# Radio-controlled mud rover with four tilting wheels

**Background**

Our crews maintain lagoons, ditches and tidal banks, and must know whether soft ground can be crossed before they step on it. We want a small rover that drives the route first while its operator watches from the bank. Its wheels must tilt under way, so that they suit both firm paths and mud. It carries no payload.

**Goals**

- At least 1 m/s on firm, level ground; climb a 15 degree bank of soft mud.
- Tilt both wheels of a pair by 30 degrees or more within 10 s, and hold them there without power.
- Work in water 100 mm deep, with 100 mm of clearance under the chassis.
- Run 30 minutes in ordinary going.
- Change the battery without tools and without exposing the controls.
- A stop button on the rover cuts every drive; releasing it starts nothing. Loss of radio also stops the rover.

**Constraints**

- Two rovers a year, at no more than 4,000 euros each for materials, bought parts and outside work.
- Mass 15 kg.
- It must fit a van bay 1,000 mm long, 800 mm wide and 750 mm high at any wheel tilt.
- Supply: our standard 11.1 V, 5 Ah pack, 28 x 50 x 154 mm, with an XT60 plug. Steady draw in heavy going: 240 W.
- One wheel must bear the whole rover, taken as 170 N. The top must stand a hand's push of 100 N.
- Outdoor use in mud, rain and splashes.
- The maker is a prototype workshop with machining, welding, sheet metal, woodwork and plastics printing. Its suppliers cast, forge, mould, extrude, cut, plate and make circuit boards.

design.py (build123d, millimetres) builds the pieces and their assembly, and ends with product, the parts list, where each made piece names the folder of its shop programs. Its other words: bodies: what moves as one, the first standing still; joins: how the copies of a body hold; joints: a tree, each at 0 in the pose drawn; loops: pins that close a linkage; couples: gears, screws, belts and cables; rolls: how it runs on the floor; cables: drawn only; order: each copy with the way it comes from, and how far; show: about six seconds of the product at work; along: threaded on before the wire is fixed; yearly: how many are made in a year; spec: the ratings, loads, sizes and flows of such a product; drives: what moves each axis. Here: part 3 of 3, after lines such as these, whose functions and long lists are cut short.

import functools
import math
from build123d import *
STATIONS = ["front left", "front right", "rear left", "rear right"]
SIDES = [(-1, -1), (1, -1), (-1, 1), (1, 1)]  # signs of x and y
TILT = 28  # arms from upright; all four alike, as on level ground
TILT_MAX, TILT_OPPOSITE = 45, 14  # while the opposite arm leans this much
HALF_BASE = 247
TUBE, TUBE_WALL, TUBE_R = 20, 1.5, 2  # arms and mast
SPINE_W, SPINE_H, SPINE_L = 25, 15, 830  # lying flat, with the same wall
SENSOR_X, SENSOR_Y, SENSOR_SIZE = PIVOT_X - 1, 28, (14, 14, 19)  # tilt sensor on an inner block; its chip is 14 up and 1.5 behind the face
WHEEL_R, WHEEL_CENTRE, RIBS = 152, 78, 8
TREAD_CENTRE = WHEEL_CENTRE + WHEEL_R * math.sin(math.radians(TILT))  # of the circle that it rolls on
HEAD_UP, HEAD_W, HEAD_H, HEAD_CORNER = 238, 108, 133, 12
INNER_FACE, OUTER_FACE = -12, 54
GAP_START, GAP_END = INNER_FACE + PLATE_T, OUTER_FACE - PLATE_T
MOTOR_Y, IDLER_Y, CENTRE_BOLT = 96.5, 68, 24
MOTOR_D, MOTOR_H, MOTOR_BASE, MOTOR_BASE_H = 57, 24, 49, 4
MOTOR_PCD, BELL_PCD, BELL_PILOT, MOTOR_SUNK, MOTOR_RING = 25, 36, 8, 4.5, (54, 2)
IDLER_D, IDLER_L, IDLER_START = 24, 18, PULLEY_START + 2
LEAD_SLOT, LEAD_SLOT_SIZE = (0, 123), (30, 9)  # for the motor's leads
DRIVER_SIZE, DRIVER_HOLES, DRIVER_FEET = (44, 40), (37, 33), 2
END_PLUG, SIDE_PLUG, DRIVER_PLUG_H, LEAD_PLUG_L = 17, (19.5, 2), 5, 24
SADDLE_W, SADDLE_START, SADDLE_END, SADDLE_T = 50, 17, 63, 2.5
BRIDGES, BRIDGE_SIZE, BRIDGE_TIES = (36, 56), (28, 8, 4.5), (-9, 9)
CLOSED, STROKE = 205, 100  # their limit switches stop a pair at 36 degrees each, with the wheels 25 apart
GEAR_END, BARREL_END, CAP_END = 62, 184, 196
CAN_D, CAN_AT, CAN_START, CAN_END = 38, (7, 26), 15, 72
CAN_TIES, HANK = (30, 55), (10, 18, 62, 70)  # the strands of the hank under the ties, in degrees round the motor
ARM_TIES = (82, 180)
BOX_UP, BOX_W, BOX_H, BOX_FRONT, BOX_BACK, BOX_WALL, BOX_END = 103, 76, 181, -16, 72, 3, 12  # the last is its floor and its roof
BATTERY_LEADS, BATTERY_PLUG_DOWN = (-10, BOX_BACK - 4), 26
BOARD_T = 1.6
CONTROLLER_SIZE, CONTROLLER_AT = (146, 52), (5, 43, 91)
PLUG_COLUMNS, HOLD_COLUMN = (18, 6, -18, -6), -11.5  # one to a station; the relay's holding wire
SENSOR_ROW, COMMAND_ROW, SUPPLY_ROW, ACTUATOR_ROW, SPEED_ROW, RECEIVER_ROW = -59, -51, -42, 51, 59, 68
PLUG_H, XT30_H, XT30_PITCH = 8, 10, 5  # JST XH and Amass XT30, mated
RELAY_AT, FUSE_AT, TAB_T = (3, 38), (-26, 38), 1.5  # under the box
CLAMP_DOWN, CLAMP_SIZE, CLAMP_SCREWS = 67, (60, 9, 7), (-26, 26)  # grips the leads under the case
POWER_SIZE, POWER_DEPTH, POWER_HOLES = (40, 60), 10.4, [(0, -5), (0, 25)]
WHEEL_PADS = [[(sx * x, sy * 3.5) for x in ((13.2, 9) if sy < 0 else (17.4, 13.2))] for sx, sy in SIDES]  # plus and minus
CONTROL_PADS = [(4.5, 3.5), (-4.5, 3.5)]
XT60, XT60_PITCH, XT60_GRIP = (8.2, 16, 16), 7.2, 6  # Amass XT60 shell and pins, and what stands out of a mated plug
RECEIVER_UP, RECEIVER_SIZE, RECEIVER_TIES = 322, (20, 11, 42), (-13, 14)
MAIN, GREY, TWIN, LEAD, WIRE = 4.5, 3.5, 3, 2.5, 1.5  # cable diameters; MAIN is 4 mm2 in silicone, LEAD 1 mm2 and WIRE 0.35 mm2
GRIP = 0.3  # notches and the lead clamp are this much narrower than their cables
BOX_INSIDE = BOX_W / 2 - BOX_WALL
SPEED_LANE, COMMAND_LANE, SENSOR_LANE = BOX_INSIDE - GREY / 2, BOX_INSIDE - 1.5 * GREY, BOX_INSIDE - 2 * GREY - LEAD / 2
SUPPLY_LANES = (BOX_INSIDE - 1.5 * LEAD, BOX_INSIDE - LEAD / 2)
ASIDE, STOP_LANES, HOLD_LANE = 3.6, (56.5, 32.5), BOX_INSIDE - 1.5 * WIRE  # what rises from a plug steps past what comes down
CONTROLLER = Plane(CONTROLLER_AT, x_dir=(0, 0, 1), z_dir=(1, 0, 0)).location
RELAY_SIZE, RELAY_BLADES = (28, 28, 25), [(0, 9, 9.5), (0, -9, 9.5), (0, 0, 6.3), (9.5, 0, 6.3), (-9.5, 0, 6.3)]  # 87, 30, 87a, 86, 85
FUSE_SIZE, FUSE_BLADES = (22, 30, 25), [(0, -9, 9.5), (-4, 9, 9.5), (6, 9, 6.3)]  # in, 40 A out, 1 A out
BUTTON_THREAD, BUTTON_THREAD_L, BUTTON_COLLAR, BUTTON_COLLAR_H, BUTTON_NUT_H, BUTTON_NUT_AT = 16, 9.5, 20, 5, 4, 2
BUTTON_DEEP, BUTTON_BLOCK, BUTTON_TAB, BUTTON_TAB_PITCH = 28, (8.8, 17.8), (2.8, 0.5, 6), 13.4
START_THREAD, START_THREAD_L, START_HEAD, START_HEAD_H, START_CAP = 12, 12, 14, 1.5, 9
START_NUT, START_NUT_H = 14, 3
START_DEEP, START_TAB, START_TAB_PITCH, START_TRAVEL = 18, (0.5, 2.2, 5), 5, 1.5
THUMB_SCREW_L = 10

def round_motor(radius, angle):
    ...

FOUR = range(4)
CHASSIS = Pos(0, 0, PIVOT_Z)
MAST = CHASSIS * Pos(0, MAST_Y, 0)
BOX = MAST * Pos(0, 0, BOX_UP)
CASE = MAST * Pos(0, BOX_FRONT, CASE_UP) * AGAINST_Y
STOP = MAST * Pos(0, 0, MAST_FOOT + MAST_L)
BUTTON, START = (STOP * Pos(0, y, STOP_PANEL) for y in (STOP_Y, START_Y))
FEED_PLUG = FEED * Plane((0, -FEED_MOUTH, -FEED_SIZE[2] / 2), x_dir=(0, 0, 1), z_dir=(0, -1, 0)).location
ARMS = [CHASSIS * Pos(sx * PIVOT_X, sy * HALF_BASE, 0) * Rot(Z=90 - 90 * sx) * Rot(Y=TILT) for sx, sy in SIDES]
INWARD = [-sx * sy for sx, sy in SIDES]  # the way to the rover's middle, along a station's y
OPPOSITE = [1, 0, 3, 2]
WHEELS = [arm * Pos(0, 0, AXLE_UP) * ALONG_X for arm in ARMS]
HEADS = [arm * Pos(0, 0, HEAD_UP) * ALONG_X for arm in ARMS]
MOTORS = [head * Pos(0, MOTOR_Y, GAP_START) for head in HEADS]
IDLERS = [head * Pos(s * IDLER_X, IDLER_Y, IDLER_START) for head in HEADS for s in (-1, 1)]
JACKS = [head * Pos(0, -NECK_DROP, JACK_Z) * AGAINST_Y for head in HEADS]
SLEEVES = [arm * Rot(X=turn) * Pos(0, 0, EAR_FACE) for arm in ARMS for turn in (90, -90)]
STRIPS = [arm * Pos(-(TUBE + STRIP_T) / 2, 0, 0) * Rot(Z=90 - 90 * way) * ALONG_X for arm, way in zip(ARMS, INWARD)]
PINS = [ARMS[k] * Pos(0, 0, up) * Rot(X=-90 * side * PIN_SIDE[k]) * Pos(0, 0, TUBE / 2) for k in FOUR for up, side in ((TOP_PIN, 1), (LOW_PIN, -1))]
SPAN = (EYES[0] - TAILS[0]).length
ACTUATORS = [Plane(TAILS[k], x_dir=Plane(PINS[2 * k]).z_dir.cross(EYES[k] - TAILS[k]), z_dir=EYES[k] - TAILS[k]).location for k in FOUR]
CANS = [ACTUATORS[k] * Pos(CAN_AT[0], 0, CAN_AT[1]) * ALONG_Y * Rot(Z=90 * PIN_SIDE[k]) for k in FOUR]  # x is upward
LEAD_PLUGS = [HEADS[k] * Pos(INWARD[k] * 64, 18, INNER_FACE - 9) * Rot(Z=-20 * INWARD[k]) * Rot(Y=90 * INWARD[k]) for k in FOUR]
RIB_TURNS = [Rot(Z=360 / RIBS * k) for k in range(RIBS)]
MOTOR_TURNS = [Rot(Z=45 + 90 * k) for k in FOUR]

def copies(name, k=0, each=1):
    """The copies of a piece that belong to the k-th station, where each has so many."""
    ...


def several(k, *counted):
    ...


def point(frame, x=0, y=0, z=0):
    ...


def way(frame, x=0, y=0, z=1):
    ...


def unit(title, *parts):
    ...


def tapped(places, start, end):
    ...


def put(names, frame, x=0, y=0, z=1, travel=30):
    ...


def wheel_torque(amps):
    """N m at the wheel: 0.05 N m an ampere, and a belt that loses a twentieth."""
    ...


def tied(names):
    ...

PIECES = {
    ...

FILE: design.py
    **unit("cable tie 2.5 x 200, nylon, 80 N", *[(name, "PA6", "white plastic", 0.5) for name in ("Block tie", "Mast tie", "Motor tie")]),
    **unit("cable tie 2.5 x 150, black nylon, 80 N", *[(name, "PA6", "black plastic", 0.3) for name in ("Arm tie", "Spine tie", "Saddle tie")]),
}
for name in ("Block tie", "Mast tie", "Motor tie", "Arm tie", "Spine tie", "Saddle tie"):
    PIECES[name]["flexible"] = True
PIECES["Motor base"]["threads"] = tapped([(turn * Pos(MOTOR_PCD / 2, 0)).position for turn in MOTOR_TURNS], 0, MOTOR_BASE_H)
PIECES["Motor bell"]["threads"] = tapped([(turn * Pos(BELL_PCD / 2, 0)).position for turn in MOTOR_TURNS], MOTOR_H, MOTOR_H - 3.5)
PIECES["Stop button body"]["threads"] = [{"male": True, "d": BUTTON_THREAD, "pitch": 1, "from": [0, 0, -BUTTON_THREAD_L], "to": [0, 0, -0.5]}]
PIECES["Stop button nut"]["threads"] = [{"male": False, "d": BUTTON_THREAD, "pitch": 1, "from": [0, 0, -BUTTON_NUT_AT - BUTTON_NUT_H], "to": [0, 0, -BUTTON_NUT_AT]}]
PIECES["Start button body"]["threads"] = [{"male": True, "d": START_THREAD, "pitch": 0.75, "from": [0, 0, -START_THREAD_L], "to": [0, 0, 0]}]
PIECES["Start button nut"]["threads"] = [{"male": False, "d": START_THREAD, "pitch": 0.75, "from": [0, 0, -BUTTON_NUT_AT - START_NUT_H], "to": [0, 0, -BUTTON_NUT_AT]}]
PIECES["Door screw"]["threads"] = [{"male": True, "d": 3, "pitch": 0.5, "from": [0, 0, -THUMB_SCREW_L], "to": [0, 0, 0]}]
PIECES["Case screw"]["finish"] = "blackened steel"

ACTUATOR_CASE = ("Actuator tail", "Actuator gear case", ("Actuator lid screw", 4), "Actuator motor", "Actuator barrel", "Actuator cap")
BODIES, JOINS, JOINTS, LOOPS, COUPLES, DRIVES = {"frame": ["Spine-1"]}, [], [], [], [], []
for k, name in enumerate(STATIONS):
    n, arm = k + 1, f"{name} arm"
    BODIES[arm] = several(k, "Arm", "Tilt shaft", "Axle boss", "Axle", "Axle collar", "Boss screw", "Collar screw", ("Pivot sleeve", 2), ("Sleeve bolt", 2), ("Sleeve nut", 2),
                          ("Pivot bearing inner", 2), "Sensor arm", "Magnet", "Sensor arm screw", ("Arm tie", 2), ("Wheel bearing inner", 2), "Bearing spacer", "Inner plate",
                          "Outer plate", ("Side block", 2), ("Block tie", 2), ("Plate bolt", 6), "Centre bolt", ("Plate nut", 7), "Motor base", "Motor stator", ("Motor screw", 4),
                          ("Motor washer", 4), "Pulley bearing inner", "Stub axle", "Stub screw", "Stub washer", "Stub nut", "Jack pin", "Jack washer", "Jack screw",
                          ("Idler bearing inner", 4), ("Long spacer", 2), ("Short spacer", 2), "Belt", "Driver board",
                          "Driver heat sink", ("Driver plug", 2), ("Driver screw", 4), "Cable saddle", "Saddle screw", ("Saddle tie", 4), "Lead plug", ("Actuator bush", 2),
                          ("Pin washer", 2), ("Nut washer", 2), ("Pin bolt", 2), ("Pin nut", 2))
    BODIES[f"{name} wheel"] = several(k, "Pulley disc", "Inner hub", ("Paddle segment", RIBS), "Hub tube", "Tip hub", "Tread cage", ("Hub screw", RIBS), ("Disc screw", RIBS),
                                      ("Cage screw", RIBS), ("Wheel bearing outer", 2))
    BODIES[f"{name} rotor"] = several(k, "Motor bell", "Motor pulley", ("Pulley screw", 4), "Pulley bearing outer")
    BODIES[f"{name} actuator"] = several(k, *ACTUATOR_CASE, ("Motor tie", 2))
    BODIES[f"{name} rod"] = several(k, "Actuator rod")
    JOINTS += [
        {"name": f"{name} tilt", "type": "hinge", "on": "frame", "moves": arm, "at": point(ARMS[k]), "axis": way(ARMS[k], 0, 1, 0), "range": [-TILT, TILT_MAX - TILT],
         "after": {f"{STATIONS[OPPOSITE[k]]} tilt": TILT_OPPOSITE - TILT}},
        {"name": f"{name} wheel", "type": "hinge", "on": arm, "moves": f"{name} wheel", "at": point(WHEELS[k], z=TREAD_CENTRE), "axis": way(WHEELS[k], z=SIDES[k][0])},
        {"name": f"{name} motor", "type": "hinge", "on": arm, "moves": f"{name} rotor", "at": point(MOTORS[k], z=MOTOR_H), "axis": way(WHEELS[k], z=SIDES[k][0])},
        {"name": f"{name} actuator swing", "type": "hinge", "on": arm, "moves": f"{name} actuator", "at": point(ACTUATORS[k]), "axis": way(ARMS[k], 0, 1, 0)},
        {"name": f"{name} actuator stroke", "type": "slide", "on": f"{name} actuator", "moves": f"{name} rod", "at": point(ACTUATORS[k], z=CAP_END), "axis": way(ACTUATORS[k]),
         "range": [round(CLOSED - SPAN, 1), round(CLOSED + STROKE - SPAN, 1)]}]
    LOOPS.append({"between": [f"{name} rod", f"{STATIONS[OPPOSITE[k]]} arm"], "at": point(ACTUATORS[k], z=SPAN), "axis": [0, 1, 0]})
    COUPLES.append({"follows": f"{name} motor", "drive": f"{name} wheel", "between": [f"Motor pulley-{n}", f"Pulley disc-{n}"], "belt": f"Belt-{n}"})
    for i in (2 * k, 2 * k + 1):
        idler = f"{name} idler {i % 2 + 1}"
        BODIES[idler] = several(i, "Idler", ("Idler bearing outer", 2))
        JOINTS.append({"name": idler, "type": "hinge", "on": arm, "moves": idler, "at": point(IDLERS[i], z=IDLER_L / 2), "axis": way(WHEELS[k], z=SIDES[k][0])})
        COUPLES.append({"follows": idler, "drive": f"{name} wheel", "between": [f"Idler-{i + 1}", f"Pulley disc-{n}"], "belt": f"Belt-{n}", "crossed": True})
        JOINS += [[f"Idler-{i + 1}", ring, "press"] for ring in copies("Idler bearing outer", i, 2)]
        JOINS += [[f"Block tie-{i + 1}", f"Side block-{i + 1}", "tie"], [f"Arm tie-{i + 1}", f"Arm-{n}", "tie"], [f"Motor tie-{i + 1}", f"Actuator motor-{n}", "tie"],
                  [f"Pivot sleeve-{i + 1}", f"Pivot bearing inner-{i + 1}", "press"]]
        JOINS.append([f"Pivot bearing outer-{i + 1}", f"Cross block-{2 * (k // 2) + (1 if abs(SLEEVES[i].position.Y) > HALF_BASE else 2)}", "press"])
    JOINS += [[f"Arm-{n}", f"Tilt shaft-{n}", "weld"], [f"Arm-{n}", f"Axle boss-{n}", "weld"],  # TIG fillets
              [f"Inner hub-{n}", f"Wheel bearing outer-{2 * k + 1}", "press"], [f"Tip hub-{n}", f"Wheel bearing outer-{2 * k + 2}", "press"],
              [f"Motor pulley-{n}", f"Pulley bearing outer-{n}", "press"], [f"Magnet-{n}", f"Sensor arm-{n}", "glue"],
              [f"Hub tube-{n}", f"Inner hub-{n}", "glue"], [f"Hub tube-{n}", f"Tip hub-{n}", "glue"],  # with silicone, which also beds the segments' seams
              [f"Link socket-{n}", "Power board-1", "solder"],
              [f"Link plug-{n}", f"Link socket-{n}", "press"]]  # its sprung contacts hold it, and a hand pulls it
    JOINS += [[strap, f"Cable saddle-{n}", "tie"] for strap in copies("Saddle tie", k, 4)]
    DRIVES += [{"joint": f"{name} wheel", "by": [f"Motor stator-{n}", f"Motor bell-{n}"], "rated": wheel_torque(10), "peak": wheel_torque(21), "speed": 480},
               # Both actuators of a pair move for one tilt, each held to 350 N by its bridge's 1.5 A limit, on levers of 0.108 and 0.045 m; an arm that is blocked alone
               # gets 25 to 31 N m. A jam so puts 230 MPa into the tilt shaft and 330 into the axle. "brake" is their self-locking worm
               {"joint": f"{name} tilt", "by": [f"Actuator barrel-{n}", f"Actuator rod-{n}"], "rated": 53, "peak": 53, "speed": 5, "brake": True}]
BODIES["start button"] = ["Start button cap-1"]
JOINTS.append({"name": "start", "type": "slide", "on": "frame", "moves": "start button", "at": point(START, z=START_HEAD_H), "axis": way(START, z=-1), "range": [0, START_TRAVEL]})
JOINS += [[strap, held, "tie"] for strap in copies("Mast tie", 0, 2) for held in ("Mast-1", "Receiver-1")]
JOINS += [["Feed socket-1", "Power board-1", "solder"], ["Feed plug-1", "Feed socket-1", "press"]]  # as the links
JOINS += [["Box gasket-1", "Battery door-1", "glue"], ["Lamp window-1", "Box cover-1", "glue"], *[[pad, "Battery box-1", "glue"] for pad in copies("Battery pad", 0, 2)]]
JOINS += [[insert, "Battery box-1", "press"] for insert in copies("Controller insert", 0, 6) + copies("Door insert", 0, 2)]  # pushed in hot, and held by their knurls
JOINS += [[strap, "Spine-1", "tie"] for strap in copies("Spine tie", 0, 2)]


def arm_steps(k):
    arm, wheel = ARMS[k], WHEELS[k]
    steps = [{"put": several(k, "Arm")}, put(several(k, "Tilt shaft"), arm, 0, 1, 0, 200), put(several(k, "Axle boss"), wheel, z=-1)]
    for i in (2 * k, 2 * k + 1):
        steps += [put(several(i, "Pivot sleeve"), SLEEVES[i], travel=100), put(several(i, "Sleeve bolt"), SLEEVES[i], 0, 1, 0), put(several(i, "Sleeve nut"), SLEEVES[i], 0, -1, 0),
                  put(several(i, "Pivot bearing inner", "Pivot bearing outer"), SLEEVES[i], travel=90)]
    return steps + [put(several(k, "Axle"), wheel, travel=45), put(several(k, "Boss screw"), wheel, 0, -1, 0, 10), put(several(k, "Sensor arm"), wheel, z=-1),
                    put(several(k, "Magnet"), STRIPS[k], z=-1, travel=12), put(several(k, "Sensor arm screw"), wheel, z=-1)]

def wheel_steps(k):
    """Each segment is screwed down as soon as it stands in its mortises."""
    wheel = WHEELS[k]
    segments = [step for i in range(k * RIBS, (k + 1) * RIBS)
                for step in (put(several(i, "Paddle segment"), wheel, travel=200), put(several(i, "Hub screw", "Disc screw"), wheel, z=-1, travel=40))]
    return [{"put": several(k, "Pulley disc")}, put(several(k, "Inner hub"), wheel, z=-1), put(several(2 * k, "Wheel bearing inner", "Wheel bearing outer"), wheel, z=-1),
            put(several(k, "Hub tube"), wheel), *segments, put(several(k, "Tip hub"), wheel, travel=60), put(several(k, "Bearing spacer"), wheel, travel=200),
            put(several(2 * k + 1, "Wheel bearing inner", "Wheel bearing outer"), wheel), put(several(k, "Tread cage"), wheel, travel=190),
            *[put(copy, wheel * turn, 1, 0, 0) for copy, turn in zip(copies("Cage screw", k, RIBS), RIB_TURNS)]]


def drive_steps(k):
    head = HEADS[k]
    return [{"put": several(k, "Inner plate")}, put(several(k, "Motor base", "Motor stator", "Motor bell"), head, travel=50),
            put(copies("Motor washer", k, 4), head, z=-1), put(copies("Motor screw", k, 4), head, z=-1),
            put(several(k, "Motor pulley"), head), put(copies("Pulley screw", k, 4), head), put(several(k, "Pulley bearing inner", "Pulley bearing outer"), head),
            put(several(k, "Driver board", "Driver heat sink", ("Driver plug", 2)), head, z=-1), put(copies("Driver screw", k, 4), head, z=-1),
            put(several(k, "Cable saddle"), head, z=-1), put(several(k, "Saddle screw"), head, z=-1)]


def lid_steps(k):
    head = HEADS[k]
    return [{"put": several(k, "Outer plate")}, put(several(k, "Stub axle"), head, z=-1), put(several(k, "Stub screw"), head),
            put(several(k, "Stub washer"), head), put(several(k, "Stub nut"), head)]


def idler_steps(i):
    return [{"put": several(i, "Idler")}, put(several(2 * i, "Idler bearing inner", "Idler bearing outer"), IDLERS[i], z=-1), put(several(i, "Short spacer"), IDLERS[i]),
            put(several(2 * i + 1, "Idler bearing inner", "Idler bearing outer"), IDLERS[i])]


def station_steps(k):
    name, wheel, head = STATIONS[k], WHEELS[k], HEADS[k]
    return [{"group": f"{name} wheel", "steps": wheel_steps(k)}, put(f"@{name} wheel", wheel, travel=240), put(several(k, "Axle collar"), wheel), put(several(k, "Collar screw"), wheel, 0, 1, 0, 10),
            {"group": f"{name} drive", "steps": drive_steps(k)}, put(f"@{name} drive", head, 0, 1, 0, 55), put(several(k, "Jack pin"), head, travel=60),
            put(several(k, "Jack washer"), JACKS[k], travel=10), put(several(k, "Jack screw"), JACKS[k], travel=32), put(several(k, "Centre bolt"), head, z=-1, travel=85),
            put(copies("Plate bolt", k, 6), head, z=-1, travel=80), put(copies("Long spacer", k, 2), head, travel=70),
            *[step for i in (2 * k, 2 * k + 1) for step in ({"group": f"idler {i + 1}", "steps": idler_steps(i)}, put(f"@idler {i + 1}", head, travel=45))],
            put(copies("Side block", k, 2), head, travel=70), tied(copies("Block tie", k, 2)),
            # With the head let down, the endless belt slips over the wheel and the pulley, and between the idlers' rims, with 2.7 to spare
            {"put": several(k, "Belt"), "in_place": "wound"},
            # The jack screw then tightens the belt, the centre bolt's nut locks the head on the arm, and the stub's nut is tightened last.
            {"group": f"{name} lid", "steps": lid_steps(k)}, put(f"@{name} lid", head), put(copies("Plate nut", k, 7), head)]


def actuator_steps(k):
    top, low, out = 2 * k + 1, 2 * OPPOSITE[k] + 2, PINS[2 * k]
    each = lambda name: [put(f"{name}-{i}", out, travel=60) for i in (top, low)]
    from_above = lambda copy, z: {"put": [copy], "path": [[z * v for v in way(out)], [0, 0, 200]]}
    return [from_above(f"Actuator bush-{top}", 80), put(f"Actuator bush-{low}", out, travel=60), put(several(k, *ACTUATOR_CASE, "Actuator rod"), out, travel=60),
            *each("Pin washer"), from_above(f"Pin bolt-{top}", 80), put(f"Pin bolt-{low}", out, travel=65),
            *[step for name in ("Nut washer", "Pin nut") for step in (from_above(f"{name}-{top}", -75), put(f"{name}-{low}", out, z=-1, travel=40))]]


ORDER = [{"put": ["Spine-1"]}, put("Mast foot-1", CHASSIS, 0, -1, 0, 420), put("Mast bolt-1", CHASSIS, 1, 0, 0, 40), put("Mast nut-1", CHASSIS, -1, 0, 0)]
for end, sy in enumerate((-1, 1)):
    outer, inner = 2 * end + 1, 2 * end + 2
    ORDER += [put(f"Cross block-{inner}", CHASSIS, 0, sy, 0, 350), put(f"Block bolt-{inner}", CHASSIS, travel=50), put(f"Block nut-{inner}", CHASSIS, z=-1),
              put(copies("Tilt sensor", end, 2), CHASSIS), put(copies("Sensor screw", end, 4), CHASSIS)]
    for k in (2 * end, 2 * end + 1):
        ORDER += [{"group": f"{STATIONS[k]} arm", "steps": arm_steps(k)}, put(f"@{STATIONS[k]} arm", CHASSIS, 0, sy, 0, 90)]
    ORDER += [put(f"Cross block-{outer}", CHASSIS, 0, sy, 0, 90), put(f"Block bolt-{outer}", CHASSIS, travel=50), put(f"Block nut-{outer}", CHASSIS, z=-1)]
ORDER += [
    {"group": "power block", "steps": [{"put": ["Power board-1"]}, *[put(several(k, "Link socket", "Link plug"), CASE) for k in FOUR],
                                       put(["Feed socket-1", "Feed plug-1"], CASE, z=-1), put("Power case-1", CASE), put(copies("Power board screw", 0, 2), CASE, z=-1)]},
    {"group": "stop button", "steps": [{"put": ["Stop holder-1"]}, put(["Stop button body-1", "Stop button head-1"], STOP), put("Stop button nut-1", STOP, z=-1, travel=40),
                                       put("Stop button contacts-1", STOP, z=-1), put(["Start button body-1", "Start button cap-1"], STOP),
                                       put("Start button nut-1", STOP, z=-1, travel=40)]},
    put("Mast-1", MAST, travel=50), put("Mast bolt-2", MAST, 1, 0, 0, 40), put("Mast nut-2", MAST, -1, 0, 0),
    {"group": "box", "steps": [{"put": ["Battery box-1"]}, put(copies("Controller insert", 0, 6), MAST, 1, 0, 0, 40), put(copies("Door insert", 0, 2), MAST, 0, 1, 0)]},
    put("@box", MAST, travel=340), put(copies("Box bolt", 0, 2), MAST, 0, 1, 0, 100), put(copies("Box nut", 0, 2), MAST, 0, -1, 0),
    put("@power block", CASE), put(copies("Case screw", 0, 2), CASE, travel=45),
    put("Relay-1", MAST, 0, 1, 0, 70), put("Fuse holder-1", MAST, -1, 0, 0, 40), *[put(screw, MAST, z=-1, travel=38) for screw in copies("Tab screw", 0, 2)],
    put("Controller board-1", MAST, 1, 0, 0, 40), put(copies("Controller screw", 0, 6), MAST, 1, 0, 0, 40),
    {"group": "cover", "steps": [{"put": ["Box cover-1"]}, put("Lamp window-1", MAST, 1, 0, 0)]}, put("@cover", MAST, 1, 1, 0, 60),
    put(copies("Cover screw", 0, 2), MAST, 0, 1, 0), put(copies("Cover side screw", 0, 2), MAST, 1, 0, 0),
    put(copies("Battery pad", 0, 2), MAST, 0, 1, 0, 55), put("Battery-1", MAST, 0, 1, 0, 55),
    {"group": "door", "steps": [{"put": ["Battery door-1"]}, put("Box gasket-1", MAST, 0, -1, 0)]}, put("@door", MAST, 0, 1, 0), put(copies("Door screw", 0, 2), MAST, 0, 1, 0),
    put("Receiver-1", MAST, 0, 1, 0), tied(copies("Mast tie", 0, 2)), put("@stop button", MAST, travel=45), put("Mast bolt-3", MAST, 1, 0, 0, 40), put("Mast nut-3", MAST, -1, 0, 0),
    *[step for k in FOUR for step in station_steps(k)], *[step for k in FOUR for step in actuator_steps(k)],
    put("Lead clamp-1", CASE), put(copies("Clamp screw", 0, 2), CASE),
    put(copies("Lead plug", 0, 4), CHASSIS), tied(copies("Saddle tie", 0, 16)), tied(copies("Arm tie", 0, 8)), tied(copies("Spine tie", 0, 2)), tied(copies("Motor tie", 0, 8)),
    put("Battery plug-1", MAST, 0, 1, 0)]


def run(body, frame, *corners):
    """A stretch of cable on one body: a polygon whose corners are rounded as widely as its legs allow."""
    spots = [corner if isinstance(corner, Vector) else (frame * Pos(*corner)).position for corner in corners]
    legs = [b - a for a, b in zip(spots, spots[1:])]
    bends = [0, *(math.tan(math.radians(a.get_angle(b)) / 2) for a, b in zip(legs, legs[1:])), 0]
    radii = [leg.length / max(a + b, 1e-3) for leg, a, b in zip(legs, bends, bends[1:])]
    stops = [(spots[0], legs[0])]
    for k in range(1, len(legs)):
        before, after, reach = legs[k - 1].normalized(), legs[k].normalized(), 0.98 * bends[k] * min(radii[k - 1], radii[k])
        if bends[k] < 1e-6:  # a point that it passes straight
            stops.append((spots[k], before))
            continue
        inset = (after - before).normalized() * reach * math.tan(math.atan(bends[k]) / 2)
        stops += [(spots[k] - before * reach, before), (spots[k] + inset, before + after), (spots[k] + after * reach, after)]
    stops.append((spots[-1], legs[-1]))
    kept = [stop for before, stop in zip(stops, stops[1:-1]) if min((stop[0] - before[0]).length, (stop[0] - spots[-1]).length) > 1.5]
    return [[body, [round(v, 2) for v in at], [round(v, 4) for v in heading.normalized()]] for at, heading in (stops[0], *kept, stops[-1])]


def cable(d, finish, *runs):
    """Between two runs the cable hangs free."""
    return {"d": d, "finish": finish, "through": [stop for stretch in runs for stop in stretch]}


def spot(frame, x=0, y=0, z=0):
    return (frame * Pos(x, y, z)).position


def from_plug(row, column, lane, end, height=PLUG_H, aside=0):
    """From a plug on the controller, along its lane in the box and straight through its notch, to that height over the box's floor."""
    plug = spot(BOX * CONTROLLER, row, column, BOARD_T + height)
    notch = (BOX_END, -1) if end < 0 else (BOX_H - BOX_END, BOX_H + 1)
    return [plug, *(Vector(lane, plug.Y + aside, z) for z in (plug.Z, *(spot(BOX, z=z).Z for z in (*notch, end))))]


def under_clamp(x, d):
    return [spot(CASE, x, -CLAMP_DOWN + s * (CLAMP_SIZE[1] / 2 + 1), (d - GRIP) / 2) for s in (1, -1)]


def from_power_board(pad, lane):
    """Square off its pad, round onto the box's wall, and down its lane under the clamp."""
    return [spot(CASE, *pad, POWER_DEPTH), spot(CASE, *pad, LEAD / 2), spot(CASE, lane, -17, LEAD / 2), *under_clamp(lane, LEAD)]


def motor_cables(k):
    """Three phases and the Hall sensors, through the slot in the plate to the driver."""
    arm, w, root, turn = f"{STATIONS[k]} arm", INWARD[k], GAP_START + 0.6, LEAD_SLOT[1] + 3
    phases = [run(arm, HEADS[k], (x, 117.5, root), (x, turn, root - 0.5), (x, turn, PLUG_TOP + 1.4), (x, MOTOR_Y + DRIVER_SIZE[1] / 2, PLUG_TOP + 1.4)) for x in (-5, 0, 5)]
    hall = run(arm, HEADS[k], (w * 10, 118, root), (w * 10, turn, root - 1), (w * 11, turn, PLUG_TOP - 5), (w * SIDE_PLUG[0], 102, PLUG_TOP - 0.5))
    return [cable(LEAD, BLACK, stretch) for stretch in (*phases, hall)]


def supply_cables(k):
    """From the power board, in a hanging loop, to the XT60 plug; from there over the saddle to the driver."""
    (sx, sy), w, arm, plug, leads = SIDES[k], INWARD[k], f"{STATIONS[k]} arm", LEAD_PLUGS[k], []
    for colour, s, pad in zip((RED, BLACK), (1, -1), WHEEL_PADS[k]):
        apart, pin, lies = s * (LEAD + 0.3) / 2, s * XT60_PITCH / 2, BRIDGE_TOP - LEAD / 2 - 0.1
        leads.append(cable(LEAD, colour, run(arm, HEADS[k], (w * 4 * s, MOTOR_Y - DRIVER_SIZE[1] / 2, PLUG_TOP + 2.5), (w * 4 * s, 66 - apart, PLUG_TOP - 1),
                                             (w * (apart - 36), 66 - apart, PLUG_TOP - 1), (w * (apart - 36), BRIDGES[0] + apart, lies), (w * 24, BRIDGES[0] + apart, lies),
                                             spot(plug, 0, pin, -22), spot(plug, 0, pin, -LEAD_PLUG_L / 2))))
        lane = sx * ((14 if sy < 0 else 19.4) + apart)
        out = [*from_power_board(pad, lane), spot(CASE, lane, apart - 84, 2)]
        if sy < 0:
            sag = [(sx * (18 + apart), -88, 126 + apart), (sx * 44, -106, 122 + apart)]
        else:
            sag = [(sx * (47 + apart), y, z) for y, z in ((-76, 132), (0, 62 + apart), (70, 70 + apart))]
        leads.append(cable(LEAD, colour, run("frame", CHASSIS, *out, *sag), run(arm, plug, (0, pin - 5, 38), (0, pin, 24), (0, pin, LEAD_PLUG_L / 2))))
    return leads


def signal_cables(k):
    (sx, sy), w, column, arm = SIDES[k], INWARD[k], PLUG_COLUMNS[k], f"{STATIONS[k]} arm"
    on_arm, on_spine, on_bridge = -(TUBE + GREY) / 2 - 0.1, (SPINE_H + GREY) / 2 + 0.1, BRIDGE_TOP - GREY / 2 - 0.1

    def from_driver(s):
        y, loop, lies = MOTOR_Y + SIDE_PLUG[1] + 3 * s, -w * (42 + 2 * s), BRIDGES[1] - 1.9 * s
        return [(-w * (SIDE_PLUG[0] + 2.3), y, PLUG_TOP + 2.5), (loop, y, PLUG_TOP - 2), (loop, lies, PLUG_TOP - 8), (-w * 21, lies, on_bridge), (w * 22, lies, on_bridge)]

    last_tie = ARM_TIES[0] - HEAD_UP
    command = cable(GREY, LIGHT, run(arm, HEADS[k], *from_driver(1), (w * 56, 52, -34), (w * 46, -5, -34), (0, -22, -22), (0, -42, on_arm), (0, last_tie - 8, on_arm), (0, last_tie - 18, on_arm - 3)),
                    run("frame", CHASSIS, (sx * 36, sy * 308, 20), (sx * 2.5, sy * 308, 15), (sx * 2.5, sy * 225, on_spine), (sx * 2.5, sy * 150, on_spine), (sx * 3, sy * 128, 24),
                        (24 + 2.5 * sx, sy * 90, 28), *from_plug(COMMAND_ROW, column, COMMAND_LANE, 6 * sx - 62)[::-1]))
    speed = cable(GREY, LIGHT, run(arm, HEADS[k], *from_driver(-1), (w * 66, 56, -30), (w * 92, 30, -40)),
                  run("frame", CHASSIS, (sx * 62, sy * 112, 112), (sx * 48, sy * 94, 52), *([(0, sy * 88, 42)] if sx < 0 else []), (30, sy * 70, 48 + 6 * sx),
                      *from_plug(SPEED_ROW, column, SPEED_LANE, 5 * sx - 44)[::-1]))
    sensor = cable(LEAD, BLACK, run("frame", CHASSIS, (sx * (SENSOR_X - SENSOR_SIZE[0] / 2), sy * 107, 24.5), (sx * 34, sy * 107, 25), (sx * 24, sy * 90, 33 - 2 * sx),
                                    (22, sy * 76, 38 - 4 * sx), *from_plug(SENSOR_ROW, column, SENSOR_LANE, -48 - 4 * sx)[::-1]))
    return [command, speed, sensor]


def actuator_cable(k):
    """Back along the motor under its ties, then in a hanging loop to the top of the box."""
    (sx, sy), lies = SIDES[k], (CAN_D + TWIN) / 2 + 0.1
    up = from_plug(ACTUATOR_ROW, PLUG_COLUMNS[k], BOX_INSIDE - TWIN / 2, BOX_H + 14, aside=ASIDE)
    leaves = [(lies + 16, 0, 5)] if sx < 0 else [(lies + 22, 0, 19), (lies + 22, 0, 36)]
    over = [Vector(-50, up[-1].Y, up[-1].Z - 2)] if sx < 0 else []
    front = [(-84, -104, 245), (-84, -104, 290)] if sx < 0 else [(84, -110, 205), (84, -86, 180), (96, -96, 290)]  # the right one doubles back at its tie, and hangs deeper
    loop = front if sy < 0 else [(sx * 56, 80, 135), (sx * 50, 48, 165), (sx * 50, 44, 296)]
    on_motor = [(lies - 23, 0, CAN_END), (lies - 23, 0, CAN_END + 12), (lies, 0, CAN_END + 12), (lies, 0, CAN_TIES[0]), (lies, 0, 19)]
    return cable(TWIN, LIGHT, run(f"{STATIONS[k]} actuator", CANS[k], *on_motor, *leaves), run("frame", CHASSIS, *loop, *over, *up[::-1]))


def hank(k):
    """The spare length of the actuator's own lead, from its gear case twice along the motor, under the ties."""
    lies = (CAN_D + LEAD) / 2 + 0.1
    along = lambda strand, *places: [(*round_motor(lies + lift, HANK[strand]), z) for z, lift in places]
    near, far = (CAN_TIES[0] - 2, 0), (CAN_TIES[1] + 2, 0)
    wide, low, tight = (CAN_END + 4, 6), (CAN_START + 2, 6), (CAN_END - 3, 4)  # its three turns
    return cable(LEAD, BLACK, run(f"{STATIONS[k]} actuator", CANS[k], *along(0, (CAN_START, 0), far, wide), *along(3, wide, far, near, low),
                                  *along(1, low, near, far, tight), *along(2, tight, far, (CAN_START, 0))))


def blade(unit, blades, k):
    return (unit[0] + blades[k][0], unit[1] + blades[k][1], -RELAY_SIZE[2] - 8)


def below(corner, depth, aside=0):
    return (corner[0] + aside, corner[1], corner[2] - depth)


def to_feed_plug(pole):
    """Up the box's front, over its nut and under the clamp, into the plus (1) or minus (-1) pin."""
    x = pole * XT60_PITCH / 2
    end = spot(FEED_PLUG, 0, -x, XT60_GRIP)
    return [(x, BOX_FRONT - 12, 5), (x, BOX_FRONT - 12, 44), (x, BOX_FRONT - (MAIN - GRIP) / 2, 62), *under_clamp(x, MAIN)[::-1],
            spot(CASE, x, 10.5 - CLAMP_DOWN, (MAIN - GRIP) / 2), end - Vector(0, 0, 5), end]


def controller_lead(pad, lane, column, colour):
    """From its fuse on the power board, down the box's front and under it, to the controller's XT30 plug."""
    side = math.copysign(1, pad[0])
    x, y = 13.5 + 1.5 * side, BOX_FRONT - LEAD / 2
    return cable(LEAD, colour, run("frame", BOX, *from_power_board(pad, 9.8 * side), (9.8 * side, y, 57), (x, y, 43), (x, y, -1), (x, y, -16 - 1.5 * side), (42, 24, -16 - 1.5 * side),
                                   *from_plug(SUPPLY_ROW, column, lane, -16 - 1.5 * side, XT30_H, column)[::-1]))


RED, BLACK, LIGHT = "red rubber", "black rubber", "light grey rubber"
PLUG_TOP, BRIDGE_TOP = INNER_FACE - DRIVER_FEET - BOARD_T - DRIVER_PLUG_H, INNER_FACE - SADDLE_T - BRIDGE_SIZE[2]
FUSE_IN, FUSE_OUT, FUSE_CONTROL = (blade(FUSE_AT, FUSE_BLADES, k) for k in range(3))
RELAY_IN, RELAY_OUT, RELAY_REST, COIL_PLUS, COIL_MINUS = (blade(RELAY_AT, RELAY_BLADES, k) for k in range(5))
STOP_TABS = [spot(BUTTON, BUTTON_BLOCK[0] / 2, s * BUTTON_TAB_PITCH / 2, -BUTTON_DEEP - BUTTON_TAB[2]) for s in (1, -1)]
START_TABS = [spot(START, s * START_TAB_PITCH / 2, 0, -START_DEEP - START_TAB[2]) for s in (-1, 1)]
PLUG_IN, PLUG_OUT = LEAD_PLUG_L / 2 - BATTERY_PLUG_DOWN, -LEAD_PLUG_L / 2 - BATTERY_PLUG_DOWN


def battery_lead(pole, z, y=0):
    """A point in line with the battery's plus (1) or minus (-1) lead."""
    return (BATTERY_LEADS[0] - pole * XT60_PITCH / 2, BATTERY_LEADS[1] + y, z)


def to_button(x, lane, behind, tab, deep):
    """From a notch in the box's roof, up behind the receiver, to a button's tab."""
    foot = Vector(tab.X, tab.Y, spot(STOP, z=-deep).Z)
    return [(x, lane, BOX_H + 1), (x, lane, BOX_H + 10), (tab.X, behind, BOX_H + 28), (tab.X, behind, 250), foot, tab]


def stop_wire(start, deep, lane, *way_up):
    """From under the box, through the notches in its floor and roof."""
    x = BOX_INSIDE - WIRE / 2
    return cable(WIRE, RED, run("frame", BOX, start, below(start, deep), (x, lane, start[2] - deep), (x, lane, -1), *to_button(x, lane, *way_up)))


# Rails. 11.1 V: the 3S battery (60 A), through its XT60 plug, the 40 A fuse and the relay's make contact, to the power board: 4 x 8 + 4 x 1.5 = 38 A at most.
#   The plug isolates the battery and takes its charger; all returns meet at its minus pin.
#   Each 1 mm2 branch leaves the power board through its own 10 A fuse: four wheels and the controller.
#   5 V, 1 A: the regulator on the controller board, for its processor, the receiver and the tilt sensors; a diode at its input keeps USB power off the 11.1 V rail.
# Wheel motors (4): their drivers take 8 A each from the power board, through an XT60 link, a red and black lead and its XT60 plug;
#   three phase leads (21 A peak) and a Hall cable reach each motor; one grey cable brings the command, and one takes the speed back.
# Actuators (4): 1.5 A each at most from a DRV8871 bridge on the controller board, by a grey twin lead; their limit switches are inside them.
# Tilt sensors (4): analogue inputs of the controller. Receiver: its serial input.
# Stop: the relay's coil is fed from the 1 A fuse through the start button and the stop button, and holds itself from the controller board, through a fuse and a diode.
#   The stop button drops it, and so all drives, until start is pressed again. Its break contact then shorts the drivers' supply, so that the motors brake
#   through the drivers' diodes: on 15 degrees the rover creeps at about 0.5 m/s.
CABLES = [lead for k in FOUR for lead in (*motor_cables(k), *supply_cables(k), *signal_cables(k), actuator_cable(k), hank(k))] + [
    *[cable(MAIN, colour, run("frame", BOX, battery_lead(pole, BOX_END), battery_lead(pole, PLUG_IN))) for pole, colour in ((1, RED), (-1, BLACK))],
    cable(MAIN, RED, run("frame", BOX, battery_lead(1, PLUG_OUT), battery_lead(1, -62), below(FUSE_IN, 29), FUSE_IN)),
    cable(MAIN, RED, run("frame", BOX, FUSE_OUT, below(FUSE_OUT, 16), below(RELAY_IN, 16), RELAY_IN)),
    cable(MAIN, RED, run("frame", BOX, RELAY_OUT, below(RELAY_OUT, 14), (23, 17, -47), (21, -10, -35), (XT60_PITCH / 2, BOX_FRONT - 12, -24), *to_feed_plug(1))),
    cable(MAIN, BLACK, run("frame", BOX, battery_lead(-1, PLUG_OUT), battery_lead(-1, -72), (-26, 14, -72), (-24, -10, -38), (-XT60_PITCH / 2, BOX_FRONT - 12, -24), *to_feed_plug(-1))),
    controller_lead(CONTROL_PADS[0], SUPPLY_LANES[0], XT30_PITCH / 2, RED),
    controller_lead(CONTROL_PADS[1], SUPPLY_LANES[1], -XT30_PITCH / 2, BLACK),
    # The break contact and the coil go to minus.
    cable(LEAD, BLACK, run("frame", BOX, RELAY_REST, below(RELAY_REST, 23), battery_lead(-1, -56, -2.6), battery_lead(-1, PLUG_OUT, -2.6))),
    cable(WIRE, BLACK, run("frame", BOX, *[below(pin, deep, -2.4) for pin, deep in ((COIL_MINUS, 0), (COIL_MINUS, 6), (RELAY_REST, 6), (RELAY_REST, 0))])),
    # 1 A fuse, start button, stop button, coil; the holding wire joins between the two buttons.
    stop_wire(FUSE_CONTROL, 6, STOP_LANES[0], 30, START_TABS[0], 48),
    cable(WIRE, RED, run("frame", STOP, START_TABS[1], *[Vector(tab.X, tab.Y, spot(STOP, z=-44).Z) for tab in (START_TABS[1], STOP_TABS[0])], STOP_TABS[0])),
    stop_wire(COIL_PLUS, 6, STOP_LANES[1], 22.5, STOP_TABS[1], 48),
    cable(WIRE, RED, run("frame", BOX, *from_plug(RECEIVER_ROW, HOLD_COLUMN, HOLD_LANE, BOX_H, aside=STOP_LANES[0] - CONTROLLER_AT[1] + HOLD_COLUMN)[:3],
                         *to_button(HOLD_LANE, STOP_LANES[0], 26, STOP_TABS[0] - Vector(1, 0, 0), 52))),
    # The receiver's lead
    cable(LEAD, BLACK, run("frame", BOX, *from_plug(RECEIVER_ROW, 0, BOX_INSIDE - LEAD / 2, BOX_H + 9, aside=ASIDE), (0, 15.5, BOX_H + 9),
                           (0, 15.5, RECEIVER_UP - BOX_UP - RECEIVER_SIZE[2] / 2)))]

product = {
    "name": "Rover with tilting hemispherical wheels",
    "yearly": 2,
    "pieces": PIECES, "bodies": BODIES, "joins": JOINS, "joints": JOINTS, "loops": LOOPS, "couples": COUPLES, "drives": DRIVES, "cables": CABLES, "order": ORDER,
    "rolls": {"along": [0, -1, 0], "wheels": [[f"{name} wheel", f"Tread cage-{k + 1}"] for k, name in enumerate(STATIONS)]},
    "show": [{"move": {"roll": 500}, "seconds": 1.5},
             {"move": {f"{name} tilt": -TILT for name in STATIONS}, "seconds": 1.5},
             {"move": {"roll": 0}, "seconds": 1.5},
             {"move": {f"{name} tilt": 0 for name in STATIONS}, "seconds": 1.5}],
    "spec": {"grams": 15000,
             "volts": 11.1, "watts": 240,
             "loads": [{"on": "Tread cage-1", "newtons": 170, "way": [0, 0, 1]},  # the whole rover on one wheel
                       {"on": "Stop holder-1", "newtons": 100, "way": [0, 1, 0]}]},  # a hand that pushes it by the mast
}
